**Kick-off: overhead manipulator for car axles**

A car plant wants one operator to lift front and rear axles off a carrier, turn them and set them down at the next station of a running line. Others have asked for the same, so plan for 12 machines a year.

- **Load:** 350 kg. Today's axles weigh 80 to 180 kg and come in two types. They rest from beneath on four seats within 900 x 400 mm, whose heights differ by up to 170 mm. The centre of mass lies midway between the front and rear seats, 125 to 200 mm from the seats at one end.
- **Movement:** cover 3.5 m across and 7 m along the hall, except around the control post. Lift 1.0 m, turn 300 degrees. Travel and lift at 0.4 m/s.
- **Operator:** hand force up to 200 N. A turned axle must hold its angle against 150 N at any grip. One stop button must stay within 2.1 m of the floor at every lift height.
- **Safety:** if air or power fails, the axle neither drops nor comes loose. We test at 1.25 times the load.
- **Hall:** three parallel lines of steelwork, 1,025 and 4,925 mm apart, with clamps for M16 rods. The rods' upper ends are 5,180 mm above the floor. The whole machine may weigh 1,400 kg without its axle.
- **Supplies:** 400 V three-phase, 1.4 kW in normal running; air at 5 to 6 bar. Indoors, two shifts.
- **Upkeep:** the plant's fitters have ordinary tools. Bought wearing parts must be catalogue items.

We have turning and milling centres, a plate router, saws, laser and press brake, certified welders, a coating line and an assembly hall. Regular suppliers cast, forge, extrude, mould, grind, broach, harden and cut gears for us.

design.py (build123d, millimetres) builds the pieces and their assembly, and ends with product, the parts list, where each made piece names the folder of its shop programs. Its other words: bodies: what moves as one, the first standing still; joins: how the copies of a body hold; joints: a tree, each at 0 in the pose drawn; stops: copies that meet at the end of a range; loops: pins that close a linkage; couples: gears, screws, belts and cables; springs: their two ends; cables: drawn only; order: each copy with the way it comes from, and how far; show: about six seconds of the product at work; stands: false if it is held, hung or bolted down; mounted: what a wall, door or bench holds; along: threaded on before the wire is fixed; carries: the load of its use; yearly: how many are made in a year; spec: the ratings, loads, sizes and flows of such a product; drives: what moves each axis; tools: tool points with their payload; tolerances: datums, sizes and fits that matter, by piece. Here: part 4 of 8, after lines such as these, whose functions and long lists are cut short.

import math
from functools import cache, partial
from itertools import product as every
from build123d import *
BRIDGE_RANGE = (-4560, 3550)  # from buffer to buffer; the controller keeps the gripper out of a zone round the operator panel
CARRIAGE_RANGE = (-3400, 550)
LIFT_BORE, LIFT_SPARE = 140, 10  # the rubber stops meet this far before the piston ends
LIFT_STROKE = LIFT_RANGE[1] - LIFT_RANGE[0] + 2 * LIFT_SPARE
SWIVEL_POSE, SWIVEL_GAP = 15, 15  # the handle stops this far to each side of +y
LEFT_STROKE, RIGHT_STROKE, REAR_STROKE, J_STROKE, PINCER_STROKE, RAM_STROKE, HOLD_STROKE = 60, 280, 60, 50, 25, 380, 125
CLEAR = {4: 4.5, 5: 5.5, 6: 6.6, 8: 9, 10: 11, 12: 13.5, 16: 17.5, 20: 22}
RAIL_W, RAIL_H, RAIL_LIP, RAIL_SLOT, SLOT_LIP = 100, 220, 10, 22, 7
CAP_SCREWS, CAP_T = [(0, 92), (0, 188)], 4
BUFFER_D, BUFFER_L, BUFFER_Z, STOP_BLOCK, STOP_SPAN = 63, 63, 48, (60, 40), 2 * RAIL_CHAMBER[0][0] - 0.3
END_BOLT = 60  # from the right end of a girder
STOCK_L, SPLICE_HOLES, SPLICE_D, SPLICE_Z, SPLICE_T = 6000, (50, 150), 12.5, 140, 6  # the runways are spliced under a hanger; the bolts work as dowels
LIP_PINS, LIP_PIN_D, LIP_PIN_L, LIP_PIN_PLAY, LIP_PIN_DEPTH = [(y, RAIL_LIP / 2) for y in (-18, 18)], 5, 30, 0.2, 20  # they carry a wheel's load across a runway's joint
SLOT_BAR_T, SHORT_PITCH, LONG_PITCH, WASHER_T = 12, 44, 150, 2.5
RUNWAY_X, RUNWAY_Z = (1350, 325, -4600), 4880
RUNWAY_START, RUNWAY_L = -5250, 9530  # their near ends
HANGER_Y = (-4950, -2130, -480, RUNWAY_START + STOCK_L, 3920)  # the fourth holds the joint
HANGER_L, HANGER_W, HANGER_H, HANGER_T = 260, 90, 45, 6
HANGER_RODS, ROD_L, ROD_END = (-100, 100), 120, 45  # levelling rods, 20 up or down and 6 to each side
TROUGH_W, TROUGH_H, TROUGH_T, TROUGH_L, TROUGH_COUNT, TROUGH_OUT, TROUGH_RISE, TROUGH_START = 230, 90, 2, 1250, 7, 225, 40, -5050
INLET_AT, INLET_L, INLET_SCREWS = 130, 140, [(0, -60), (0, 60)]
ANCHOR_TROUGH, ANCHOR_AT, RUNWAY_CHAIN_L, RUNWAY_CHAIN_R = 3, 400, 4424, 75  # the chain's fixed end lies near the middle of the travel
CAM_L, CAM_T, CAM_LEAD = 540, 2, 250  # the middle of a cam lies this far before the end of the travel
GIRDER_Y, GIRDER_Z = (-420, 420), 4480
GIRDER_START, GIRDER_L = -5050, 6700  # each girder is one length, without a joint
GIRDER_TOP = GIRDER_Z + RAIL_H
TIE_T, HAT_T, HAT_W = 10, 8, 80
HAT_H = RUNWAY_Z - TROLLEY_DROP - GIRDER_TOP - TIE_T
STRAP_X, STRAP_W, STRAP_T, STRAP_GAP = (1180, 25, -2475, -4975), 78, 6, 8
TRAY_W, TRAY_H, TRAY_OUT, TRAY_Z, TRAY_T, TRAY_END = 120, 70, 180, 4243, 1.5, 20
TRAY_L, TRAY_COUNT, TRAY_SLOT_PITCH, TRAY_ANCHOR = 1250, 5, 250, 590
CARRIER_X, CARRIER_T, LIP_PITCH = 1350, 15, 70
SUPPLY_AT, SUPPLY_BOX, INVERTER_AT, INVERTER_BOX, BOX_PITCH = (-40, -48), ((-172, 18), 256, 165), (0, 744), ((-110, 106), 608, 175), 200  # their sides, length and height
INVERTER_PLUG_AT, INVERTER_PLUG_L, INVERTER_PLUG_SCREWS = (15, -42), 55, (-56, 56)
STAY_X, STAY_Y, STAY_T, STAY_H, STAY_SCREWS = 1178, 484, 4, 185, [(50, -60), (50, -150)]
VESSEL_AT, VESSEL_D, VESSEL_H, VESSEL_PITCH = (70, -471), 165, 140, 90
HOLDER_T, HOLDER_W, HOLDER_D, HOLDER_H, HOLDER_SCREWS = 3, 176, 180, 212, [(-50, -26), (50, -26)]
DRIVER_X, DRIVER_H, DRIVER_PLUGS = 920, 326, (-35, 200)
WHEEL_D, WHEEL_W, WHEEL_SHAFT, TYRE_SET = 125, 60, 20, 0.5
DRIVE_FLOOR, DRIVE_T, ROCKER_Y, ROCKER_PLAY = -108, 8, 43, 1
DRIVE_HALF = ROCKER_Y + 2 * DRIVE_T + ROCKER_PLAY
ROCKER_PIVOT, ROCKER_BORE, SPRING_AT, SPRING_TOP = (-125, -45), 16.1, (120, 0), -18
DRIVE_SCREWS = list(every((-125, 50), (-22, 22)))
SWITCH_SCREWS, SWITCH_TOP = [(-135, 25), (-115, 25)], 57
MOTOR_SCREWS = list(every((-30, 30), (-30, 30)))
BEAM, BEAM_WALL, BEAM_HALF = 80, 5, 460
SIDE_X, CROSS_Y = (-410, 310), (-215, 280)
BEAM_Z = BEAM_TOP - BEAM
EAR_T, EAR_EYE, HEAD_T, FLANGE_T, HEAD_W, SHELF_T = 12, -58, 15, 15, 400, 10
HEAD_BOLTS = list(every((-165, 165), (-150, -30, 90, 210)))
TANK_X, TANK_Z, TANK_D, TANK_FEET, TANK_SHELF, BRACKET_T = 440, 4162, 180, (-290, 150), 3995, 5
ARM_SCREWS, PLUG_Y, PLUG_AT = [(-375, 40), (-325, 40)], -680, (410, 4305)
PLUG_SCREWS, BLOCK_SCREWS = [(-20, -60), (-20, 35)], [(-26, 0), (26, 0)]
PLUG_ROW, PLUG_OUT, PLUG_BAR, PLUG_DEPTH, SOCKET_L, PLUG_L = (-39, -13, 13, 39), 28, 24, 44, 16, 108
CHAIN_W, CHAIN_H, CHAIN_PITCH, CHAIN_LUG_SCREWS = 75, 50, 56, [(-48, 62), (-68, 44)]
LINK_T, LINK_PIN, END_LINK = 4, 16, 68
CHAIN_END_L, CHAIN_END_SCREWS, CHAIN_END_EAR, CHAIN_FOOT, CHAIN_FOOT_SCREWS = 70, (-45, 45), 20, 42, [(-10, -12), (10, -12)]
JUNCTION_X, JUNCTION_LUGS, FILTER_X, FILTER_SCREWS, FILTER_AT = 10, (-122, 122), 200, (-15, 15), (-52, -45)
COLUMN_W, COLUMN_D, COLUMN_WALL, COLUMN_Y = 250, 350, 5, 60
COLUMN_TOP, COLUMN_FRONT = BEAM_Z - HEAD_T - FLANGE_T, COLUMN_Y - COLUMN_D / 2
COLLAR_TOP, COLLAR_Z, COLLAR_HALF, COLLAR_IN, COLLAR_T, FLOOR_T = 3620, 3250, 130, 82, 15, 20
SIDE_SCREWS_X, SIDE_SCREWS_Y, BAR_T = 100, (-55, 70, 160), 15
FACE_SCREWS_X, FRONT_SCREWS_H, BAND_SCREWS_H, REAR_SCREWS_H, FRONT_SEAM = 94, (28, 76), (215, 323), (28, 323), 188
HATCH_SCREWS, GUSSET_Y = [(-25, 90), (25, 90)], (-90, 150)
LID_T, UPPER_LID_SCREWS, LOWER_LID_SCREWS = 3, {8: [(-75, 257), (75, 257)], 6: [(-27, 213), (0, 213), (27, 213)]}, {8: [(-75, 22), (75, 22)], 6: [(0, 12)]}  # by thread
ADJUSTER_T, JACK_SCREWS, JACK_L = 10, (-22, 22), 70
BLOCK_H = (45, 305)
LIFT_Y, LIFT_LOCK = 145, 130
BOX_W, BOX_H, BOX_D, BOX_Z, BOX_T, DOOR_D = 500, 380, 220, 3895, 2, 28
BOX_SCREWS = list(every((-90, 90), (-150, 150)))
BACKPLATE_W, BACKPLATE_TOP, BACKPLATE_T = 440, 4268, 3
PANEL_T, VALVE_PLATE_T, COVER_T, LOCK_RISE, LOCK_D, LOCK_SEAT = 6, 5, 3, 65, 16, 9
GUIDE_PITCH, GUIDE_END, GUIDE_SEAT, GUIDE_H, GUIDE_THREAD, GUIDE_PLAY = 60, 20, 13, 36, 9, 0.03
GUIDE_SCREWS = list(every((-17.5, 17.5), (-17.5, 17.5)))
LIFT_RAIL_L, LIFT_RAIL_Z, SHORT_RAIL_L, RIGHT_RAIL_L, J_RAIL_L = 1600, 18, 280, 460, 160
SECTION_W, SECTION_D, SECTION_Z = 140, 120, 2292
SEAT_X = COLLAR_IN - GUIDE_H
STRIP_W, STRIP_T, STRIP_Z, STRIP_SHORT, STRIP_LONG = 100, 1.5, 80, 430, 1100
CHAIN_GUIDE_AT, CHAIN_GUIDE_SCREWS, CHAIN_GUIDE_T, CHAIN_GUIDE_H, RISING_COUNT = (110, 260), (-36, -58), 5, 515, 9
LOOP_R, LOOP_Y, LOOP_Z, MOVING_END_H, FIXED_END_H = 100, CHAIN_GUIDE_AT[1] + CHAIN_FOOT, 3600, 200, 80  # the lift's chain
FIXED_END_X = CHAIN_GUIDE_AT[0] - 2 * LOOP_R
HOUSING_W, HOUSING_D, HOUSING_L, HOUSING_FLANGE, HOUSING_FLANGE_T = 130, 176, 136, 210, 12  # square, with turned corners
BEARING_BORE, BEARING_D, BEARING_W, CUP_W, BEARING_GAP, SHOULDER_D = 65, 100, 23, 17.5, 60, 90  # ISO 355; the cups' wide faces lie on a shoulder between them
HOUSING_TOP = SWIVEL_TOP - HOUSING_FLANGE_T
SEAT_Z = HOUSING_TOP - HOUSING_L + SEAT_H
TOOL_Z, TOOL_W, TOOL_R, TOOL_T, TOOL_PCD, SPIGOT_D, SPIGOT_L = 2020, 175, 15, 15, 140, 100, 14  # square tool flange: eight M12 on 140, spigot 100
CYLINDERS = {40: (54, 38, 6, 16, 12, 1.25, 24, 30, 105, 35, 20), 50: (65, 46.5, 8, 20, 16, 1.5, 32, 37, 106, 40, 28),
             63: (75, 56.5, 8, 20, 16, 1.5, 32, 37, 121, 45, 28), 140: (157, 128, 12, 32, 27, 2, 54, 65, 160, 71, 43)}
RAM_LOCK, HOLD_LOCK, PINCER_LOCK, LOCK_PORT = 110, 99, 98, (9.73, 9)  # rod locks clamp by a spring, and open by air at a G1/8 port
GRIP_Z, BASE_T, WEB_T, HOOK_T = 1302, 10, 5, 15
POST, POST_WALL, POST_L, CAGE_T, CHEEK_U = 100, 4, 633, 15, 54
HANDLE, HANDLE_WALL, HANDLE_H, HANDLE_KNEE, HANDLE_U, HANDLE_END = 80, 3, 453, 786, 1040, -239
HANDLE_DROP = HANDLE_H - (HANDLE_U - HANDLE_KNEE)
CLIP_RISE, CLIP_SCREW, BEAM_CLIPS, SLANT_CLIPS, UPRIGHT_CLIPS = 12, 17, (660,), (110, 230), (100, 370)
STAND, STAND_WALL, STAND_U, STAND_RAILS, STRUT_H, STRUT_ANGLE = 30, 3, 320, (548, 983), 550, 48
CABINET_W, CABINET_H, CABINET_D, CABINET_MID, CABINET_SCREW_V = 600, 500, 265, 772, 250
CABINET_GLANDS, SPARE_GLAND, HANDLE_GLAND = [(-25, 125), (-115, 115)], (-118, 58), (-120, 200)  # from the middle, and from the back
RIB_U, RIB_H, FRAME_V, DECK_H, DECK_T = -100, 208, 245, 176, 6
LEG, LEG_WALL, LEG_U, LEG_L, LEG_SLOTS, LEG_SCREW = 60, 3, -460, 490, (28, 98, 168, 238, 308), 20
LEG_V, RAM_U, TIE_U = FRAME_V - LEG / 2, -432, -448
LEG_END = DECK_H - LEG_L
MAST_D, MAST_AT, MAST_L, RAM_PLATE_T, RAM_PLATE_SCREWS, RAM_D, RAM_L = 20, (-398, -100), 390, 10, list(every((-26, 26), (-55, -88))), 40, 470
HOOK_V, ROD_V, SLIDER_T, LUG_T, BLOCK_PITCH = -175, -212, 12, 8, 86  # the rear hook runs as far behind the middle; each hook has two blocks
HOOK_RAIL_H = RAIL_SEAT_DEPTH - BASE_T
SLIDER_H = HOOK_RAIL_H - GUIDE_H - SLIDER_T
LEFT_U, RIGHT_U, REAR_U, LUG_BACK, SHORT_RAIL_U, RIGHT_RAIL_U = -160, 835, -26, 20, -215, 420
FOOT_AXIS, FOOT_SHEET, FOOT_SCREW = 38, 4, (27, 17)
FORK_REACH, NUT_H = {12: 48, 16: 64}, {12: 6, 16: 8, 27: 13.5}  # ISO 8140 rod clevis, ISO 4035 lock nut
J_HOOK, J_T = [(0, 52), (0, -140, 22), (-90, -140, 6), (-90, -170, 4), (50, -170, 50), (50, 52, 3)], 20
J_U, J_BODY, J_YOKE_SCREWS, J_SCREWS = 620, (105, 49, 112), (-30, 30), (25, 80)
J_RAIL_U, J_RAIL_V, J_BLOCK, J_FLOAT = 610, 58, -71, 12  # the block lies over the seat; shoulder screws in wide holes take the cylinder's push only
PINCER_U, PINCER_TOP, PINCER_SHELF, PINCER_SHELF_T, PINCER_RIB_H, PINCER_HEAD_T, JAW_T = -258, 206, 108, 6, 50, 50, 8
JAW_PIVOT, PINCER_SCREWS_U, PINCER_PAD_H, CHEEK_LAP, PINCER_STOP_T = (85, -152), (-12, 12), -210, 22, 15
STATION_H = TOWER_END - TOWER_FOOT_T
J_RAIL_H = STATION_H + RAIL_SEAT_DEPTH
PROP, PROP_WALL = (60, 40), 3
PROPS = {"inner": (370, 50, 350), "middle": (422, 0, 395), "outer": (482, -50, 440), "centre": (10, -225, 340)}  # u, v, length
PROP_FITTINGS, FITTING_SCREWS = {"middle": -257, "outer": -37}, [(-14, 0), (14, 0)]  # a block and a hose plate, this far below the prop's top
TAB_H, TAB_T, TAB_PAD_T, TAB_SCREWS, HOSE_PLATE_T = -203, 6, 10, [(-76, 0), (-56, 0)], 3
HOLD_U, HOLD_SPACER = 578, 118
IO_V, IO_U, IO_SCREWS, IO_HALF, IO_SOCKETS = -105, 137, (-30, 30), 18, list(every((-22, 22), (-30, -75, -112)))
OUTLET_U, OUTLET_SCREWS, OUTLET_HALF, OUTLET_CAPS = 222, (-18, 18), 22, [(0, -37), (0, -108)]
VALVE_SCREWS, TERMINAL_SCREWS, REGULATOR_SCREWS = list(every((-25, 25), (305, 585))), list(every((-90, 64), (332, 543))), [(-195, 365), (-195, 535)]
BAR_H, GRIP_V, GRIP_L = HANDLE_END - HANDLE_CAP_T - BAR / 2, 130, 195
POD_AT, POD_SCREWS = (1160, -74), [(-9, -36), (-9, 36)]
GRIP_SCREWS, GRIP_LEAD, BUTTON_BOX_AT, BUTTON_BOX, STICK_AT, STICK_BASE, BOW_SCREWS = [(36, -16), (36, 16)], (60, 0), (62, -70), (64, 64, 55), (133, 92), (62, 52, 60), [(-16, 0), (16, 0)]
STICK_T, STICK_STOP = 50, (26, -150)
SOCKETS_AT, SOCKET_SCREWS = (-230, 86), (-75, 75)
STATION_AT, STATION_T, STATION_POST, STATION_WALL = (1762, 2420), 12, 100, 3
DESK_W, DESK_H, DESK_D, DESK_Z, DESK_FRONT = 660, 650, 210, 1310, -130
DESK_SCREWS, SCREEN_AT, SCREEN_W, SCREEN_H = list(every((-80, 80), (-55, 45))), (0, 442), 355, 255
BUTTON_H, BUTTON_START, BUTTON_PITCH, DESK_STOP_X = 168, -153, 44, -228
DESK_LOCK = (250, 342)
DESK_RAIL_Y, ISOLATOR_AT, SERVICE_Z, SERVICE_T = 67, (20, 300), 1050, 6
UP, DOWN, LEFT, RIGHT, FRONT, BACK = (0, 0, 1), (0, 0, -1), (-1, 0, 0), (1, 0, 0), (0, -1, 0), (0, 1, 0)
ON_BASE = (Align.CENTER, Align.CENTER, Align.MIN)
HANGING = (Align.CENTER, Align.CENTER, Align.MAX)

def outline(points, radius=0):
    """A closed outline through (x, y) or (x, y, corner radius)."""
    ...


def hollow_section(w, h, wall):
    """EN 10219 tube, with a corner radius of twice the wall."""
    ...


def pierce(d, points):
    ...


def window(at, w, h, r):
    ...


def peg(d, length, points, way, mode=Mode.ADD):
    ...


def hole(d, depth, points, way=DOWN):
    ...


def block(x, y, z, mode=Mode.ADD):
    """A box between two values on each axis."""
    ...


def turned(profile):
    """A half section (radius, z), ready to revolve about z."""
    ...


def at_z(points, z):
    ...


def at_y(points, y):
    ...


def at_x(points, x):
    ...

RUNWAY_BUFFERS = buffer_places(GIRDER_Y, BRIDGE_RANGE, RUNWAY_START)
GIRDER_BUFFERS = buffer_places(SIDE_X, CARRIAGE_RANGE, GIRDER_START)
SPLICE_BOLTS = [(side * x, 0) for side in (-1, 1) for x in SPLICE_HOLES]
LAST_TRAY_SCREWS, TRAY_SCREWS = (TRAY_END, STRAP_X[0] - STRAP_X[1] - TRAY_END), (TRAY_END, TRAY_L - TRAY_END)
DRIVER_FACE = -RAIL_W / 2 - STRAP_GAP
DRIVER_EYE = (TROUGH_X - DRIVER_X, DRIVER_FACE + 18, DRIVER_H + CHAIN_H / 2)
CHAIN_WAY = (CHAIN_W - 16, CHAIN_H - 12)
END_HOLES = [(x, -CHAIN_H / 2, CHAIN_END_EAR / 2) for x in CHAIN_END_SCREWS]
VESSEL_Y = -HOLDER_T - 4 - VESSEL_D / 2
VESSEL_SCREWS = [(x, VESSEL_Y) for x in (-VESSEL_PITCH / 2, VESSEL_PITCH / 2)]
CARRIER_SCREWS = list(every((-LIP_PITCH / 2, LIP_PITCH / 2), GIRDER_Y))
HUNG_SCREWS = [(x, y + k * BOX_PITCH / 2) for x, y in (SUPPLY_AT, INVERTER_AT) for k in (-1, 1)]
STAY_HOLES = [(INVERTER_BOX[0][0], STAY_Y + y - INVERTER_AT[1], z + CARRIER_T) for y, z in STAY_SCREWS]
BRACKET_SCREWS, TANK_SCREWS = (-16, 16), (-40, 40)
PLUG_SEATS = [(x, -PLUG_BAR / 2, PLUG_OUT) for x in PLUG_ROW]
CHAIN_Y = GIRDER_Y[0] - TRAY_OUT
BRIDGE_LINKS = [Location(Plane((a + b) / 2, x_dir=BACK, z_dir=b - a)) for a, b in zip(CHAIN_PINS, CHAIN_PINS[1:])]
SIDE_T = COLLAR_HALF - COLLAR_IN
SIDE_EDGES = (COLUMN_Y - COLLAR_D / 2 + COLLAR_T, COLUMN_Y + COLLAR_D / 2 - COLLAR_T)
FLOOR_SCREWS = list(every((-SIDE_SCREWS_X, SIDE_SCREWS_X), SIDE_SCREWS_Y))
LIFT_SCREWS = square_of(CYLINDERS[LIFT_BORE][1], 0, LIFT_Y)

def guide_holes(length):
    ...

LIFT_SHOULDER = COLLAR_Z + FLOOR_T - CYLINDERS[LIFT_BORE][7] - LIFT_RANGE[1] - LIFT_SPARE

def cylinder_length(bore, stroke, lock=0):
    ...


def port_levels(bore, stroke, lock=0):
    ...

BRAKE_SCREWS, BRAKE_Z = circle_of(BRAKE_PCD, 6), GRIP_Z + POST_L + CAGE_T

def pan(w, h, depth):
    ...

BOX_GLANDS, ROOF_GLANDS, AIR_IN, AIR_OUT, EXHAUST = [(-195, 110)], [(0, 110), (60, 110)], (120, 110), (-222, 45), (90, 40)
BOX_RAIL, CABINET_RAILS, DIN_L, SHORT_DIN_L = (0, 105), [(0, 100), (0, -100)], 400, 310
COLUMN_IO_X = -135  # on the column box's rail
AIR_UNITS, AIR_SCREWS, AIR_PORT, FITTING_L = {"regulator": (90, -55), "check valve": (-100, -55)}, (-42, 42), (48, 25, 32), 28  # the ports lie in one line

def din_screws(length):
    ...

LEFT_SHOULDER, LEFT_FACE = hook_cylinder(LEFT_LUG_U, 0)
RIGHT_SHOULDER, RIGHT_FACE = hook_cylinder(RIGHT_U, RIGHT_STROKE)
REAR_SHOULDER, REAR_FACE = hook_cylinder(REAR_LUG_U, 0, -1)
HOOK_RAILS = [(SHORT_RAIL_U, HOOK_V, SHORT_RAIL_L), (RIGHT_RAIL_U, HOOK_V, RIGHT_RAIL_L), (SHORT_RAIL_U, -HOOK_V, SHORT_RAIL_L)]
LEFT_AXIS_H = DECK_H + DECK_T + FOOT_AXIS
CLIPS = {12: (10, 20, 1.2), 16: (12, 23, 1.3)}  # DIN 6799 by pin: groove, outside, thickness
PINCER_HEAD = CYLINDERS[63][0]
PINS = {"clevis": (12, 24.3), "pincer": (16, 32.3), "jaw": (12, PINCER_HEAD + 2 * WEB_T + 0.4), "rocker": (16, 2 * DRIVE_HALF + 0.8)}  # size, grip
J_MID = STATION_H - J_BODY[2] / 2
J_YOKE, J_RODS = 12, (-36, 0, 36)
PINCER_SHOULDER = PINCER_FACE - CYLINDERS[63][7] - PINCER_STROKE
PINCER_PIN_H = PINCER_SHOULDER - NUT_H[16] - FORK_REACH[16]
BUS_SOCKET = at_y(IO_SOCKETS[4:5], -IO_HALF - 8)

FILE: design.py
@cache
def make_travel_grip():
    """A grip with a finger guard, that hangs by its stem; z = 0 is its back, with a stop button at the foot."""
    with BuildPart() as grip:
        with BuildSketch():
            add(outline([(-28, 0, 4), (54, 0, 12), (54, -34, 10), (48, -48, 20), (52, -182, 6), (-28, -182, 4)]))
            window((-9, -100), 22, 136, 8)
        extrude(amount=STICK_T)
        chamfer(grip.faces().sort_by(Axis.Z)[-1].edges(), 2)
        peg(20, 20, [(0, 0, STICK_T / 2)], BACK)
        block((-3, 4), (-90, -44), (15, STICK_T - 15))  # enabling switch
        block((20, 44), (-26, -10), (STICK_T, STICK_T + 5))  # lift rocker
        hole(22, 14, at_z([STICK_STOP], 0), UP)
    return grip.part


@cache
def make_knob(d, height, stem):
    with BuildPart() as knob:
        revolve(turned([(0, -12), (stem / 2, -12), (stem / 2, 0), (0.4 * d, 0), (0.4 * d, height / 3), (d / 2, height / 3), (d / 2, height, height / 3), (0, height)]), Axis.Z)
    return knob.part


# Operator panel

STATION_L = DESK_Z - 2 * STATION_T
DESK_BUTTONS = [(BUTTON_START + k * BUTTON_PITCH, BUTTON_H) for k in range(8)]
SCREEN_CUT = (SCREEN_W / 2 - 10, SCREEN_H / 2 - 10)
DESK_STOP = [(DESK_STOP_X, BUTTON_H)]


@cache
def make_station_foot():
    with BuildPart() as foot:
        with BuildSketch():
            RectangleRounded(380, 280, 10)
            pierce(CLEAR[12], list(every((-160, 160), (-110, 110))))  # for the floor anchors
            pierce(40, [(0, 0)])
        extrude(amount=STATION_T)
    return foot.part


@cache
def make_station_post():
    with BuildPart() as post:
        extrude(hollow_section(STATION_POST, STATION_POST, STATION_WALL), amount=STATION_L)
    return post.part


@cache
def make_station_head():
    with BuildPart() as head:
        with BuildSketch():
            RectangleRounded(200, 140, 10)
            pierce(CLEAR[8], DESK_SCREWS)
            pierce(40, [(0, 0)])
        extrude(amount=STATION_T)
    return head.part


@cache
def make_service_plate():
    """Lies on the back of the post, with the air service unit on it."""
    with BuildPart() as plate:
        with BuildSketch():
            RectangleRounded(STATION_POST, 60, 6)
            pierce(5, [(x, 0) for x in AIR_SCREWS])
        extrude(amount=SERVICE_T)
    return plate.part


@cache
def make_main_switch():
    """A turn knob for padlocks on a square plate, in a 22 hole."""
    with BuildPart() as switch:
        with BuildSketch():
            RectangleRounded(64, 64, 6)
        extrude(amount=5)
        Cylinder(26, 14, align=ON_BASE)
        block((-26, 26), (-7, 7), (14, 32))
        hole(8, 14, [(x, -7, 23) for x in (-14, 14)], BACK)
        Cylinder(11, 12, align=HANGING)
    return switch.part


@cache
def make_operator_panel():
    """The case stands on z = 0, and is open toward -y; the door's lock draws on a tab at its right."""
    rim, back, (x, z) = DESK_FRONT + DOOR_D, DESK_FRONT + DESK_D, DESK_LOCK
    with BuildPart() as desk:
        with Locations(Plane((0, back, DESK_H / 2), x_dir=RIGHT, z_dir=FRONT)):
            add(pan(DESK_W, DESK_H, DESK_D - DOOR_D))
        block((x - 15, DESK_W / 2), (rim, rim + 6), (z - 20, z + 20))
        peg(20, DOOR_D - LOCK_SEAT, [(x, rim, z)], FRONT)
        hole(6, 16, [(x, DESK_FRONT + LOCK_SEAT, z)], BACK)
        block((-100, 100), (-70, 70), (0, 18))  # floor plate
        hole(8, 16, at_z(DESK_SCREWS, 0), UP)
        hole(40, 18, [(0, 0, 0)], UP)
        block((-160, 160), (DESK_RAIL_Y, back), (SCREEN_AT[1] - 70, SCREEN_AT[1] + 70))  # mounting plate
        hole(5, 9, [(k, DESK_RAIL_Y, SCREEN_AT[1]) for k in din_screws(SHORT_DIN_L)], BACK)
        peg(40, 14, at_x([ISOLATOR_AT], DESK_W / 2), LEFT)
        hole(22, 14, at_x([ISOLATOR_AT], DESK_W / 2), LEFT)
    return desk.part

@cache
def make_operator_door():
    """Hinged at the left, with a frame behind the screen and a bar behind the buttons."""
    (x, z), (w, h) = SCREEN_AT, SCREEN_CUT
    with BuildPart() as part:
        with Locations(Plane((0, DESK_FRONT, DESK_H / 2), x_dir=RIGHT, z_dir=BACK)):
            add(pan(DESK_W, DESK_H, DOOR_D - 2))
        with BuildSketch(Plane.XZ.offset(-DESK_FRONT - DOOR_D)):  # gasket
            with Locations((0, DESK_H / 2)):
                Rectangle(DESK_W - 2, DESK_H - 2)
                Rectangle(DESK_W - 20, DESK_H - 20, mode=Mode.SUBTRACT)
        extrude(amount=4)
        peg(10, 50, [(-DESK_W / 2 - 3, DESK_FRONT + DOOR_D - 6, k * DESK_H / 6 - 25) for k in (1, 5)], UP)  # hinges
        block((x - w - 12, x + w + 12), (DESK_FRONT, DESK_FRONT + 16), (z - h - 12, z + h + 12))
        block((DESK_STOP_X - 20, DESK_BUTTONS[-1][0] + 20), (DESK_FRONT, DESK_FRONT + 14), (BUTTON_H - 20, BUTTON_H + 20))
        peg(24, 6, [(-268, DESK_FRONT, 545)], FRONT)
        block((207, 231), (DESK_FRONT - 10, DESK_FRONT), (BUTTON_H - 40, BUTTON_H + 40))
        block((x - w, x + w), (DESK_FRONT, DESK_FRONT + 16), (z - h, z + h), Mode.SUBTRACT)
        hole(22, 14, at_y(DESK_BUTTONS + DESK_STOP, DESK_FRONT), BACK)  # for 22 mm buttons
        hole(LOCK_D + 1, BOX_T, at_y([DESK_LOCK], DESK_FRONT), BACK)
    return part.part


@cache
def make_touch_screen():
    with BuildPart() as screen:
        with BuildSketch():
            RectangleRounded(SCREEN_W, SCREEN_H, 8)
        extrude(amount=10)
        with BuildSketch(Plane.XY.offset(10)):
            Rectangle(SCREEN_W - 70, SCREEN_H - 70)
        extrude(amount=-2, mode=Mode.SUBTRACT)
        w, h = SCREEN_CUT
        block((10 - w, w - 10), (0.2 - h, h - 0.2), (-50, 0))
        for side in (-1, 1):  # spring catches
            extrude(Plane.XZ * outline([(side * x, z) for x, z in ((w - 2, 0), (w - 0.2, 0), (w - 0.2, -16), (w + 0.6, -16), (w - 1, -24), (w - 2, -24))]), amount=20, both=True)
    return screen.part

# Where each copy stands

def spots(frame, points, way=UP):
    """Places in a frame, with their z along way."""
    return [frame * Location(Plane(p, z_dir=way)) for p in points]


def axes(origin, x, z):
    return Location(Plane(origin, x_dir=x, z_dir=z))


def along_x(frames, places, z):
    return [at for frame in frames for at in spots(frame, [(x, 0, z) for x in places])]


def pair(pitch):
    return (-pitch / 2, pitch / 2)


def upright(back, u=0, h=0):
    """A plate of the gripper that is drawn as (u, h), with its back at that v."""
    return GRIP * axes((u, back, h), RIGHT, FRONT)


def across(u):
    return GRIP * axes((u, 0, 0), BACK, RIGHT)


def leaning(u, h, angle):
    """A tube of the gripper that rises by that angle; its x points to its underside."""
    c, s = math.cos(math.radians(angle)), math.sin(math.radians(angle))
    return GRIP * axes((u, 0, h), (s, 0, -c), (c, 0, s))


WORLD, TURN = Location(), Rot(0, 0, 90)
GRIP = Pos(0, 0, GRIP_Z) * Rot(0, 0, SWIVEL_POSE)
RUNWAYS = [Pos(x, RUNWAY_START, RUNWAY_Z) * TURN for x in RUNWAY_X]
GIRDERS = [Pos(GIRDER_START, y, GIRDER_Z) for y in GIRDER_Y]
HANGERS = [Pos(x, y, RUNWAY_Z + RAIL_H) * TURN for x in RUNWAY_X for y in HANGER_Y]
JOINT_HANGERS = HANGERS[HANGER_Y.index(RUNWAY_START + STOCK_L)::len(HANGER_Y)]
FAR_ENDS = [at * Pos(RUNWAY_L, 0, 0) * Rot(0, 0, 180) for at in RUNWAYS]
TROUGH_STRAPS = [Pos(RUNWAY_X[0], TROUGH_START + k * TROUGH_L, RUNWAY_Z + RAIL_H) * Rot(0, 0, -90) for k in range(TROUGH_COUNT + 1)]
TROUGHS = [Pos(RUNWAY_X[0] - TROUGH_OUT, TROUGH_START + k * TROUGH_L, RUNWAY_Z + TROUGH_RISE) * TURN for k in range(TROUGH_COUNT)]
INLET = TROUGHS[0] * Pos(INLET_AT, 0, TROUGH_T)
TRAY_STRAPS = [Pos(x, GIRDER_Y[0], GIRDER_TOP) for x in STRAP_X]
TRAYS = [Pos(STRAP_X[1] - k * TRAY_L, CHAIN_Y, TRAY_Z) for k in range(TRAY_COUNT)]
CHAIN_DRIVER = Pos(DRIVER_X, GIRDER_Y[0], GIRDER_TOP)
CHAIN_ANCHORS = [TROUGHS[ANCHOR_TROUGH] * axes((ANCHOR_AT, 0, TROUGH_T + CHAIN_H / 2), BACK, RIGHT), TRAYS[1] * axes((TRAY_ANCHOR, 0, TRAY_T + CHAIN_H / 2), FRONT, LEFT)]
RUNWAY_CHAIN = CHAIN_DRIVER * axes(DRIVER_EYE, LEFT, BACK)
SWITCH_X = (SWITCH_SCREWS[0][0] + SWITCH_SCREWS[1][0]) / 2
CAMS = [*[Pos(RUNWAY_X[0], end - SWITCH_X + way * CAM_LEAD, RUNWAY_Z + RAIL_H) * Rot(0, 0, -90) for end, way in zip(BRIDGE_RANGE, (1, -1))],
        *[Pos(end + SWITCH_X + way * CAM_LEAD, GIRDER_Y[1], GIRDER_TOP) for end, way in zip(CARRIAGE_RANGE, (1, -1))]]
HATS = [Pos(x, y, GIRDER_TOP + TIE_T) for x in RUNWAY_X for y in GIRDER_Y]
END_CARRIAGE, CARRIER = Pos(RUNWAY_X[0], 0, GIRDER_TOP), Pos(CARRIER_X, 0, GIRDER_Z - CARRIER_T)
HOLDER, STAY = END_CARRIAGE * Pos(*VESSEL_AT, 0), Pos(STAY_X, STAY_Y, GIRDER_Z)
SUPPLY, INVERTER = (CARRIER * Pos(*at, 0) for at in (SUPPLY_AT, INVERTER_AT))
INVERTER_PLUG = INVERTER * axes(*at_y([INVERTER_PLUG_AT], -INVERTER_BOX[1] / 2), RIGHT, FRONT)
RIGHT_DRIVE, LEFT_DRIVE = (Pos(x, 0, RUNWAY_Z - WHEEL_D / 2 + TYRE_SET) * Rot(0, 0, -90) for x in RUNWAY_X[::2])
DRIVES = [RIGHT_DRIVE, Pos(0, GIRDER_Y[1], GIRDER_Z - WHEEL_D / 2 + TYRE_SET), LEFT_DRIVE]
ROCKER_PINS = [at * axes((ROCKER_PIVOT[0], -DRIVE_HALF, ROCKER_PIVOT[1]), RIGHT, FRONT) for at in DRIVES]
CORNERS = list(every(SIDE_X, GIRDER_Y))
TANK_BRACKETS = [Pos(SIDE_X[1], y, BEAM_Z) for y in TANK_FEET]
CHAIN_ARM, PLUG_PLATE = Pos(SIDE_X[1] + BEAM / 2, 0, BEAM_Z), axes((PLUG_AT[0], PLUG_Y, PLUG_AT[1]), RIGHT, FRONT)
JUNCTION = Pos(JUNCTION_X, CROSS_Y[0] - BEAM / 2, BEAM_Z + BEAM / 2)
FILTER = Pos(FILTER_X - JUNCTION_X, 0, 0) * JUNCTION
BEAM_FIXINGS = spots(JUNCTION, [(x, 0, 0) for x in JUNCTION_LUGS], FRONT) + spots(FILTER, [(0, 0, z) for z in FILTER_SCREWS], FRONT)
PLUG_BLOCKS = [PLUG_PLATE * Pos(0, 0, 4), CHAIN_DRIVER * axes(*at_y([DRIVER_PLUGS], DRIVER_FACE), RIGHT, FRONT)]
COLLAR_FOOT = COLLAR_Z + FLOOR_T
COLLAR_FRONT, COLLAR_BACK = axes((0, SIDE_EDGES[0], COLLAR_FOOT), RIGHT, FRONT), axes((0, SIDE_EDGES[1], COLLAR_FOOT), LEFT, BACK)
ADJUSTERS = [axes((side * COLLAR_HALF, 0, COLLAR_FOOT + h), UP, (side, 0, 0)) for side in (-1, 1) for h in BLOCK_H]
LIFT_RAILS = [axes((side * SEAT_X, 0, SECTION_Z + LIFT_RAIL_Z), UP, (side, 0, 0)) for side in (-1, 1)]
LIFT = Pos(0, LIFT_Y, COLLAR_FOOT)
LIFT_PORTS = [(0, CYLINDERS[LIFT_BORE][0] / 2, z) for z in port_levels(LIFT_BORE, LIFT_STROKE, LIFT_LOCK)]
FIXED_END, MOVING_END = (axes((x, LOOP_Y, z), BACK, UP) for x, z in ((FIXED_END_X, COLLAR_FOOT + FIXED_END_H), (CHAIN_GUIDE_AT[0], SECTION_Z + MOVING_END_H)))
RISING_LINKS = [MOVING_END * Pos(0, 0, END_LINK + CHAIN_PITCH * (k + 1)) for k in range(RISING_COUNT)]
COLUMN_BOX = axes((0, COLUMN_FRONT - BACKPLATE_T, BOX_Z), RIGHT, FRONT)
CABINET = GRIP * axes((STAND_U + STAND / 2, 0, CABINET_MID), BACK, RIGHT)
CASES = [(COLUMN_BOX, BOX_H, BOX_D), (CABINET, CABINET_H, CABINET_D)]
CONDUIT_GLANDS = spots(COLUMN_BOX, at_y(BOX_GLANDS, -BOX_H / 2), FRONT) + spots(CABINET, at_x(CABINET_GLANDS, -CABINET_W / 2), LEFT)
CABLE_GLANDS = spots(COLUMN_BOX, at_y(ROOF_GLANDS, BOX_H / 2), BACK) + spots(CABINET, at_y([HANDLE_GLAND], -CABINET_H / 2), FRONT)
HOSE_GLANDS = spots(COLUMN_BOX, at_y([AIR_IN], BOX_H / 2), BACK) + spots(COLUMN_BOX, at_y([AIR_OUT], -BOX_H / 2), FRONT)
DOORS = [frame * Pos(0, 0, depth) * Rot(0, 180, 0) for frame, _, depth in CASES]
EXHAUSTS, SPARE_GLANDS = spots(COLUMN_BOX, at_y([EXHAUST], -BOX_H / 2), FRONT), spots(CABINET, at_x([SPARE_GLAND], -CABINET_W / 2), LEFT)
PANEL_FACE = BOX_T + PANEL_T
DIN_RAILS = [COLUMN_BOX * Pos(*BOX_RAIL, PANEL_FACE), *[CABINET * Pos(*at, PANEL_FACE) for at in CABINET_RAILS]]
AIR_AT = {name: COLUMN_BOX * Pos(*at, PANEL_FACE) for name, at in AIR_UNITS.items()}
SWIVEL, TOOL = Pos(0, 0, SEAT_Z) * Rot(0, 0, SWIVEL_POSE), Pos(0, 0, TOOL_Z) * Rot(0, 0, SWIVEL_POSE)
SWIVEL_HOUSING, BRAKE = Pos(0, 0, HOUSING_TOP - HOUSING_L), Pos(0, 0, BRAKE_Z) * Rot(0, 0, SWIVEL_POSE)
TONGUE = SWIVEL_HOUSING * axes((0, HOUSING_W / 2, 0), LEFT, BACK)
BEARINGS = [axes((0, 0, SEAT_Z + BEARING_W), RIGHT, DOWN), Pos(0, 0, SEAT_Z + BEARING_W + BEARING_GAP)]
PROP_AT = {name: GRIP * Pos(u, v, -BASE_T if name == "centre" else STATION_H) for name, (u, v, _) in PROPS.items()}
SHOES = {name: at * axes((0, -PROP[1] / 2, -PROPS[name][2]), RIGHT, FRONT) for name, at in PROP_AT.items()}
FITTINGS = {name: PROP_AT[name] * axes((0, -PROP[1] / 2, h), RIGHT, FRONT) for name, h in PROP_FITTINGS.items()}
PROP_TAB = PROP_AT["inner"] * axes((0, PROP[1] / 2, TAB_H), RIGHT, FRONT)
LEGS = [GRIP * Pos(u, v, LEG_END) for u, v in ((LEG_U, -LEG_V), (RAM_U, LEG_V))]
LEG_FIXINGS = [at for leg in LEGS for side in (-1, 1) for at in spots(leg, [(side * LEG / 2, 0, LEG_SCREW)], (side, 0, 0))]
RAM_PLATE = GRIP * Pos(RAM_U, LEG_V, DECK_H + DECK_T)
RAM_ROD = RAM_PLATE * Pos(0, 0, RAM_PLATE_T - CYLINDERS[63][7])
HOLD_FACE = STATION_H - HOLD_SPACER - cylinder_length(50, HOLD_STROKE, HOLD_LOCK)
HOLD_ROD = GRIP * Pos(HOLD_U, 0, HOLD_FACE - CYLINDERS[50][7])
HOOK_PLACES = [(LEFT_U, HOOK_V, 1), (RIGHT_U, HOOK_V, -1), (REAR_U, -HOOK_V, -1)]  # u, v, and the way it closes
HOOK_BLOCKS = [(u + way * k, v) for u, v, way in HOOK_PLACES for k in (0, BLOCK_PITCH)]
SLIDERS = [GRIP * Pos(u, v, SLIDER_H) * turn for (u, v, _), turn in zip(HOOK_PLACES, (WORLD, Pos(0, 0, SLIDER_T) * Rot(0, 180, 0), Rot(0, 0, 180)))]
HOOKS = [upright(v + HOOK_T / 2, u, SLIDER_H) for u, v, _ in HOOK_PLACES]
HOOK_RAIL_AT = [GRIP * axes((start, v, HOOK_RAIL_H), RIGHT, DOWN) for start, v, _ in HOOK_RAILS]
HOOK_LINES = [(LEFT_FACE, LEFT_SHOULDER, LEFT_AXIS_H, LEFT_STROKE, 1), (RIGHT_FACE, RIGHT_SHOULDER, FOOT_AXIS, RIGHT_STROKE, 1), (REAR_FACE, REAR_SHOULDER, FOOT_AXIS, REAR_STROKE, -1)]
HOOK_CYLINDERS = [GRIP * axes((face, way * ROD_V, h), (0, -way, 0), (-way, 0, 0)) for face, _, h, _, way in HOOK_LINES]
HOOK_RODS = [GRIP * axes((shoulder, way * ROD_V, h), UP, (-way, 0, 0)) for _, shoulder, h, _, way in HOOK_LINES]
FEET = [GRIP * axes((face - way * rear * cylinder_length(40, stroke), way * ROD_V, h - FOOT_AXIS), (-way if rear else way, 0, 0), UP) for face, _, h, stroke, way in HOOK_LINES for rear in (0, 1)]
CLEVIS_PINS = [at * axes((0, -12, -NUT_H[12] - FORK_REACH[12]), RIGHT, FRONT) for at in HOOK_RODS]
J_YOKE_U = J_U + J_BODY[0] + 1 + J_STROKE
J_AT = upright(J_T / 2, J_YOKE_U + J_YOKE, J_MID)
J_BLOCK_AT, J_SLIDER_H = (J_YOKE_U + J_YOKE + J_BLOCK, J_RAIL_V), J_RAIL_H - GUIDE_H - SLIDER_T
PINCER_ROD = GRIP * Pos(PINCER_U, 0, PINCER_SHOULDER)
PINCER_PIN = upright(-16, PINCER_U, PINCER_PIN_H)
JAW_PINS = [upright(-PINCER_HEAD / 2 - WEB_T, PINCER_U + side * JAW_PIVOT[0], JAW_PIVOT[1]) for side in (-1, 1)]
JAW_FRAMES = [GRIP * Pos(PINCER_U, 0, 0) * Rot(0, 0, turn) * axes((JAW_PIVOT[0], 0, JAW_PIVOT[1]), RIGHT, FRONT) for turn in (180, 0)]
CHEEKS = [GRIP * Pos(PINCER_U, 0, 0) * Rot(0, 0, turn) * axes((0, -PINCER_HEAD / 2, 0), RIGHT, FRONT) for turn in (0, 180)]
VALVES = upright(-POST / 2 - VALVE_PLATE_T)
REGULATORS = [VALVES * Pos(*at, 0) for at in REGULATOR_SCREWS]
HANDLE_TUBES = [leaning(POST / 2, HANDLE_H, 0), leaning(HANDLE_KNEE, HANDLE_H, -45), leaning(HANDLE_U, HANDLE_DROP, -90)]
CABLE_CLIPS = [at * Pos(0, -HANDLE / 2, z) for at, clips in zip(HANDLE_TUBES, (BEAM_CLIPS, SLANT_CLIPS, UPRIGHT_CLIPS)) for z in clips]
HANDLE_BAR, GRIPS = upright(0, HANDLE_U, BAR_H), [GRIP * axes((HANDLE_U, side * GRIP_V, BAR_H), RIGHT, (0, side, 0)) for side in (-1, 1)]
BUTTON_HOUSING, STICK_HEAD = (GRIPS[0] * Pos(*at, 0) for at in (BUTTON_BOX_AT, STICK_AT))
POD = upright(-HANDLE / 2, *POD_AT)
STICK = STICK_HEAD * Pos(0, -STICK_BASE[1] / 2, (STICK_BASE[2] - STICK_T) / 2)
SOCKETS = CABINET * Pos(*SOCKETS_AT, 0) * Rot(0, 180, 0)
IO_MODULE, OUTLET_BOX = (GRIP * Pos(u, IO_V, -BASE_T) for u in (IO_U, OUTLET_U))
BUS_PLUG = IO_MODULE * axes(*BUS_SOCKET, RIGHT, FRONT)
STATION, DESK = Pos(*STATION_AT, 0), Pos(*STATION_AT, DESK_Z)
DESK_RAIL, SERVICE = DESK * axes((0, DESK_RAIL_Y, SCREEN_AT[1]), RIGHT, FRONT), STATION * axes((0, STATION_POST / 2, SERVICE_Z), LEFT, BACK)


def rail_ends(rails, length):
    return [rail * end for rail in rails for end in (axes((0, 0, 0), FRONT, LEFT), axes((length, 0, 0), BACK, RIGHT))]


def stops(rails, places, y):
    return [at for rail in rails for at in spots(rail, [(x, y, BUFFER_Z) for x in places], BACK)]


def blocks_in(rails, places):
    return [rail * axes((x, 0, BUFFER_Z), facing, BACK) for rail in rails for x, facing in zip(places, (RIGHT, LEFT))]


def clips_on(pins, name):
    d, grip = PINS[name]
    return [at * Pos(0, 0, -grip - CLIPS[d][2] - 0.02) for at in pins]


def bars_under(frames, rise=0):
    return [at * Pos(0, 0, -rise - SLOT_LIP - SLOT_BAR_T) for at in frames]


def in_each(frames, points, way=UP):
    return [at for frame in frames for at in spots(frame, points, way)]


SPLICES = [rail * Pos(STOCK_L, 0, SPLICE_Z) for rail in RUNWAYS]
FISHPLATES = [at * axes((0, side * RAIL_W / 2, 0), RIGHT, (0, side, 0)) for at in SPLICES for side in (1, -1)]
STOP_BLOCKS = blocks_in(RUNWAYS, RUNWAY_BUFFERS) + blocks_in(GIRDERS, GIRDER_BUFFERS)
RUNWAY_ENDS, GIRDER_ENDS = rail_ends(RUNWAYS, RUNWAY_L), rail_ends(GIRDERS, GIRDER_L)
STOP_BOLTS = [stops(RUNWAYS, RUNWAY_BUFFERS, y) + stops(GIRDERS, GIRDER_BUFFERS, y) + stops(GIRDERS, [GIRDER_L - END_BOLT], y) for y in pair(RAIL_W)]
CHAIN_FEET = at_x(CHAIN_FOOT_SCREWS, -CHAIN_WAY[0] / 2)

AT = {
    # Runways
    "Runway rail": RUNWAYS,
    "Runway end": FAR_ENDS,
    "Fishplate": FISHPLATES,
    "Splice bolt": in_each(FISHPLATES[::2], at_z(SPLICE_BOLTS, SPLICE_T)),
    "Splice nut": in_each(FISHPLATES[1::2], at_z(SPLICE_BOLTS, SPLICE_T)),
    "Lip pin": in_each(RUNWAYS, at_x(LIP_PINS, STOCK_L - LIP_PIN_L / 2), RIGHT),
    "Runway hanger": HANGERS,
    "Levelling rod": in_each(HANGERS, [(0, y, HANGER_T - ROD_END + ROD_L) for y in HANGER_RODS]),
    "Levelling nut": in_each(HANGERS, [(0, y, HANGER_T) for y in HANGER_RODS]) + in_each(HANGERS, [(0, y, 0) for y in HANGER_RODS], DOWN),
    "Short slot bar": bars_under([*[at for at in HANGERS if at not in JOINT_HANGERS], *TROUGH_STRAPS, *CAMS, *TRAY_STRAPS, CHAIN_DRIVER]),
    "Joint bar": bars_under(JOINT_HANGERS),
    "Joint washer": along_x(JOINT_HANGERS, pair(LONG_PITCH), 0),
    "Hanger screw, thread lock": along_x(HANGERS, pair(SHORT_PITCH), HANGER_T) + along_x(JOINT_HANGERS, pair(LONG_PITCH), WASHER_T),
    "Rail cap": RUNWAY_ENDS + GIRDER_ENDS,
    "Cap screw": in_each(RUNWAY_ENDS + GIRDER_ENDS, at_z(CAP_SCREWS, CAP_T)),
    "Stop block": STOP_BLOCKS,
    "Rail buffer": in_each(STOP_BLOCKS, [(STOP_BLOCK[0] / 2, 0, 0)], RIGHT),
    "Buffer bolt": STOP_BOLTS[1],
    "Buffer nut": [at * Rot(180, 0, 0) for at in STOP_BOLTS[0]],
    "Travel cam": CAMS,
    "Cam screw, thread lock": along_x(CAMS, pair(SHORT_PITCH), CAM_T),
    "Trough strap": TROUGH_STRAPS,
    "Strap screw, thread lock": along_x([*TROUGH_STRAPS, *TRAY_STRAPS, CHAIN_DRIVER], pair(SHORT_PITCH), STRAP_T),
    "Chain trough": TROUGHS,
    "Trough screw": in_each(TROUGHS, at_z(every((TRAY_END, TROUGH_L - TRAY_END), (-25, 25)), TROUGH_T)),
    "Mains inlet": [INLET],
    "Inlet screw": spots(INLET, at_z(INLET_SCREWS, -TROUGH_T), DOWN),
    "Chain anchor": CHAIN_ANCHORS,
    "Anchor screw": [at for anchor, t in zip(CHAIN_ANCHORS, (TROUGH_T, TRAY_T)) for at in spots(anchor, [(x, y - t, z) for x, y, z in END_HOLES], FRONT)],
    # Bridge
    "Bridge trolley": [Pos(RUNWAY_X[0], y, RUNWAY_Z) * TURN for y in GIRDER_Y],
    "Floating trolley": [Pos(x, y, RUNWAY_Z) * TURN for x in RUNWAY_X[1:] for y in GIRDER_Y] + [Pos(x, GIRDER_Y[0], GIRDER_Z) for x in SIDE_X],
    "Trolley hat": HATS,
    "Hat bolt, thread lock": in_each(HATS, [(0, 0, HAT_H - HAT_T)], DOWN),
    "Bridge girder": [at * Pos(GIRDER_L, 0, 0) * Rot(0, 0, 180) for at in GIRDERS],
    "Long slot bar": bars_under(HATS, TIE_T),
    "End carriage": [END_CARRIAGE],
    "Hat packer": [Pos(RUNWAY_X[1], y, GIRDER_TOP) for y in GIRDER_Y],
    "End tie": [Pos(RUNWAY_X[2], 0, GIRDER_TOP)],
    "Hat screw": along_x(HATS, pair(LONG_PITCH), HAT_T),
    "Tray strap": TRAY_STRAPS,
    "Chain driver": [CHAIN_DRIVER],
    "Runway chain": [RUNWAY_CHAIN],
    "Driver screw": spots(RUNWAY_CHAIN, [(x, y - STRAP_T, z) for x, y, z in END_HOLES], FRONT),
    "Chain tray": TRAYS,
    "Tray splice": [at * Pos(0, 0, -STRAP_T) for at in TRAYS[1::2]],
    "Tray screw, thread lock": in_each(TRAYS[:1], at_z(every(LAST_TRAY_SCREWS, (-25, 25)), TRAY_T)) + in_each(TRAYS[1:], at_z(every(TRAY_SCREWS, (-25, 25)), TRAY_T)),
    "Lip plate": [Pos(x, y, GIRDER_Z + RAIL_LIP) for x, y in (*every([CARRIER_X], GIRDER_Y), (STAY_X, GIRDER_Y[1]))],
    "Box carrier": [CARRIER],
    "Carrier screw": spots(CARRIER, at_z(CARRIER_SCREWS, 0), DOWN),
    "Supply box": [SUPPLY],
    "Inverter box": [INVERTER],
    "Hanging screw": spots(CARRIER, at_z(HUNG_SCREWS, CARRIER_T)),
    "Box bracket": [STAY],
    "Stay bolt": spots(STAY, [(x, GIRDER_Y[1] - STAY_Y, -STAY_T) for x in pair(LIP_PITCH)], DOWN),
    "Stay screw": spots(INVERTER * Pos(-STAY_T, 0, 0), STAY_HOLES, LEFT),
    "Inverter plug": [INVERTER_PLUG],
    "Inverter plug screw": along_x([INVERTER_PLUG], INVERTER_PLUG_SCREWS, 6),
    "Vessel holder": [HOLDER],
    "Holder screw": spots(HOLDER, at_z(HOLDER_SCREWS, -HOLDER_T), DOWN),
    "Air vessel": [HOLDER * Pos(0, VESSEL_Y, HOLDER_T - HOLDER_H)],
    "Vessel screw": spots(HOLDER, at_z(VESSEL_SCREWS, -HOLDER_H), DOWN),
    # Friction drives: the bridge's right one, the carriage's, the bridge's left one
    "Drive base": DRIVES,
    "Base screw, thread lock": in_each(DRIVES, at_z(DRIVE_SCREWS, DRIVE_FLOOR - SHELF_T), DOWN),
    "Drive rocker": DRIVES,
    "Rocker pin": ROCKER_PINS,
    "Rocker clip": clips_on(ROCKER_PINS, "rocker"),
    "Drive spring": in_each(DRIVES, at_z([SPRING_AT], DRIVE_FLOOR + DRIVE_T)),
    "Spring bolt": in_each(DRIVES, at_z([SPRING_AT], DRIVE_FLOOR - SHELF_T), DOWN),
    "Spring nut": in_each(DRIVES, at_z([SPRING_AT], SPRING_TOP + DRIVE_T + 6)),
    "Gearmotor": DRIVES,
    "Gearmotor shaft": DRIVES,
    "Motor screw": in_each(DRIVES, at_y(MOTOR_SCREWS, ROCKER_Y), FRONT),
    "Drive wheel": DRIVES,
    "Wheel washer": in_each(DRIVES, [(0, -WHEEL_W / 2, 0)], FRONT),
    "Wheel screw, thread lock": in_each(DRIVES, [(0, -WHEEL_W / 2 - 3, 0)], FRONT),
    "Travel switch": DRIVES[:2],
    "Switch screw": in_each(DRIVES[:2], at_y(SWITCH_SCREWS, -DRIVE_HALF - 26), FRONT),
    # Carriage
    "Carriage trolley": [Pos(x, GIRDER_Y[1], GIRDER_Z) for x in SIDE_X],
    "Left side beam": [axes((SIDE_X[0], 0, BEAM_Z + BEAM / 2), RIGHT, BACK)],
    "Right side beam": [axes((SIDE_X[1], 0, BEAM_Z + BEAM / 2), RIGHT, BACK)],
    "Cross beam": [axes((SIDE_X[0] + BEAM / 2, y, BEAM_Z + BEAM / 2), BACK, RIGHT) for y in CROSS_Y],
    "Carriage ear": [Pos(x, y, BEAM_Z - EAR_T) for x, y in CORNERS],
    "Head plate": [Pos(0, 0, BEAM_Z - HEAD_T)],
    "Drive shelf": [Pos(0, GIRDER_Y[1], BEAM_Z - SHELF_T)],
    "Beam sleeve": [Pos(x, y, BEAM_Z + BEAM_WALL) for x, y in CORNERS],
    "Carriage bolt": spots(WORLD, at_z(CORNERS, BEAM_Z - EAR_T), DOWN),
    "Beam plug": [axes((x, side * BEAM_HALF, BEAM_Z + BEAM / 2), RIGHT, (0, side, 0)) for side in (-1, 1) for x in SIDE_X],
    "Tank bracket": TANK_BRACKETS,

    "Beam rivet nut": in_each(TANK_BRACKETS, [(x, 0, 0) for x in BRACKET_SCREWS], DOWN) + spots(CHAIN_ARM, at_x(ARM_SCREWS, 0), RIGHT),
    "Bracket screw": in_each(TANK_BRACKETS, [(x, 0, -BRACKET_T) for x in BRACKET_SCREWS], DOWN),
    "Air reservoir": [Pos(TANK_X, 0, TANK_Z)],
    "Tank band": [Pos(TANK_X, y, TANK_Z) for y in TANK_FEET],
    "Tank screw": spots(Pos(TANK_X, 0, 0), at_z(every(TANK_SCREWS, TANK_FEET), TANK_SHELF - BRACKET_T), DOWN),
    "Chain arm": [CHAIN_ARM],
    "Arm screw": spots(CHAIN_ARM, at_x(ARM_SCREWS, 6), RIGHT),
    "Plug plate": [PLUG_PLATE],
    "Plate screw": spots(PLUG_PLATE, at_z(PLUG_SCREWS, 4)),
    "Plug block": PLUG_BLOCKS,
    "Plug screw": in_each(PLUG_BLOCKS, at_z(BLOCK_SCREWS, PLUG_DEPTH)),
    "Line plug": spots(PLUG_BLOCKS[0], PLUG_SEATS, FRONT),
    "Driver plug": spots(PLUG_BLOCKS[1], PLUG_SEATS, FRONT),
    "Chain head": [Pos(0, CHAIN_Y, 0)],
    "Inner link": BRIDGE_LINKS[1::2] + RISING_LINKS[::2],
    "Outer link": BRIDGE_LINKS[2::2] + RISING_LINKS[1::2],
    "Chain screw": spots(PLUG_PLATE, at_z(CHAIN_LUG_SCREWS, 4)),
    "Junction box": [JUNCTION],
    "Line filter": [FILTER],
    "Junction rivet nut": BEAM_FIXINGS,
    "Junction screw": [at * Pos(0, 0, 4) for at in BEAM_FIXINGS],
    # Column and collar
    "Outer column": [Pos(0, COLUMN_Y, COLLAR_TOP)],
    "Column flange": [Pos(0, 0, COLUMN_TOP)],
    "Column gusset": [axes((side * COLUMN_W / 2, y + 4 * side, COLUMN_TOP), (side, 0, 0), (0, -side, 0)) for side in (-1, 1) for y in GUSSET_Y],
    "Column bar": [Pos(0, 0, COLLAR_TOP), Pos(0, 0, COLLAR_TOP + BAR_T) * Rot(0, 180, 0)],
    "Head bolt, thread lock": spots(WORLD, at_z(HEAD_BOLTS, COLUMN_TOP), DOWN),
    "Left collar side": [axes((-COLLAR_HALF, 0, COLLAR_FOOT), BACK, RIGHT)],
    "Right collar side": [axes((COLLAR_IN, 0, COLLAR_FOOT), BACK, RIGHT)],
    "Collar front": [COLLAR_FRONT],
    "Collar band": [COLLAR_FRONT],
    "Collar back": [COLLAR_BACK],
    "Collar floor": [Pos(0, 0, COLLAR_Z)],
    "Collar screw": spots(COLLAR_FRONT, at_z(every((-FACE_SCREWS_X, FACE_SCREWS_X), FRONT_SCREWS_H + BAND_SCREWS_H), COLLAR_T)) + spots(COLLAR_BACK, at_z(every((-FACE_SCREWS_X, FACE_SCREWS_X), REAR_SCREWS_H), COLLAR_T)),
    "Floor screw": spots(WORLD, at_z(FLOOR_SCREWS, COLLAR_Z), DOWN),
    "Bar screw": spots(WORLD, at_z(FLOOR_SCREWS, COLLAR_TOP + BAR_T)),
    "Grease hatch": [COLLAR_FRONT * Pos(0, 0, COLLAR_T)],
    "Upper lid": [COLLAR_FRONT * Pos(0, 0, COLLAR_T)],
    "Lower lid": [COLLAR_FRONT * Pos(0, 0, COLLAR_T)],
    "Lid screw": spots(COLLAR_FRONT, at_z(UPPER_LID_SCREWS[8] + LOWER_LID_SCREWS[8], COLLAR_T + LID_T)),
    "Hatch screw": spots(COLLAR_FRONT, at_z(HATCH_SCREWS + UPPER_LID_SCREWS[6] + LOWER_LID_SCREWS[6], COLLAR_T + LID_T)),
    "Lift block": [axes((side * SEAT_X, 0, COLLAR_FOOT + h), UP, (side, 0, 0)) for side in (-1, 1) for h in BLOCK_H],
    "Adjuster plate": ADJUSTERS,
    "Block screw": in_each(ADJUSTERS, at_z(GUIDE_SCREWS, ADJUSTER_T)),
    "Jack screw": along_x(ADJUSTERS, JACK_SCREWS, JACK_L - SIDE_T),
    "Jack nut": along_x(ADJUSTERS, JACK_SCREWS, ADJUSTER_T),
    "Lift cylinder": [LIFT],
    "Lift rod": [Pos(0, LIFT_Y, LIFT_SHOULDER)],
    "Burst valve": spots(LIFT, LIFT_PORTS[:1], BACK),
    "Silencer": spots(LIFT, LIFT_PORTS[1:], BACK),
    "Lift screw": spots(WORLD, at_z(LIFT_SCREWS, COLLAR_Z), DOWN),
    "Chain spacer": [COLLAR_BACK * Pos(-FIXED_END_X, FIXED_END_H, COLLAR_T)],
    "Lift chain": [FIXED_END],
    "Spacer screw": spots(FIXED_END, CHAIN_FEET, RIGHT),
    # Column box
    "Column box": [COLUMN_BOX],
    "Box backplate": [COLUMN_BOX * Pos(0, 0, -BACKPLATE_T)],
    "Column door": DOORS[:1],
    "Box panel": [COLUMN_BOX * Pos(0, 0, BOX_T)],
    "Column rivet nut": spots(COLUMN_BOX, at_z(BOX_SCREWS, -BACKPLATE_T)),
    "Box screw": spots(COLUMN_BOX, at_z(BOX_SCREWS, PANEL_FACE)),
    "Door lock": [frame * Pos(0, LOCK_RISE - h / 2, depth) for frame, h, depth in CASES] + [DESK * axes(*at_y([DESK_LOCK], DESK_FRONT), RIGHT, FRONT)],
    "Conduit gland": CONDUIT_GLANDS,
    "Conduit nut": [at * Pos(0, 0, -BOX_T) for at in CONDUIT_GLANDS],
    "Cable gland": CABLE_GLANDS,
    "Gland nut": [at * Pos(0, 0, -BOX_T) for at in CABLE_GLANDS + SPARE_GLANDS],
    "Blind plug": SPARE_GLANDS,
    "Hose gland": HOSE_GLANDS,
    "Hose gland nut": [at * Pos(0, 0, -BOX_T) for at in HOSE_GLANDS + EXHAUSTS],
    "Exhaust silencer": EXHAUSTS,
    "DIN rail": DIN_RAILS,
    "DIN screw": along_x(DIN_RAILS, din_screws(DIN_L), 1) + along_x([DESK_RAIL], din_screws(SHORT_DIN_L), 1),
    "Column terminals": [DIN_RAILS[0] * Pos(40, 0, 0)],
    "Column IO": [DIN_RAILS[0] * Pos(COLUMN_IO_X, 0, 0)],
    "Balance regulator": [AIR_AT["regulator"]],
    "Check valve": [AIR_AT["check valve"]],
    "Air unit screw": along_x([*AIR_AT.values(), *REGULATORS, SERVICE * Pos(0, 0, SERVICE_T)], AIR_SCREWS, 5),
    # Sliding section and swivel
    "Sliding section": [Pos(0, 0, SECTION_Z)],
    "Lift rail": LIFT_RAILS,
    "Lift rail screw": along_x(LIFT_RAILS, guide_holes(LIFT_RAIL_L), GUIDE_SEAT),
    "Short strip": [axes((0, -SECTION_D / 2, SECTION_Z + STRIP_Z), RIGHT, FRONT)],
    "Long strip": [axes((0, -SECTION_D / 2, SECTION_Z + STRIP_Z + STRIP_SHORT + 1), RIGHT, FRONT)],
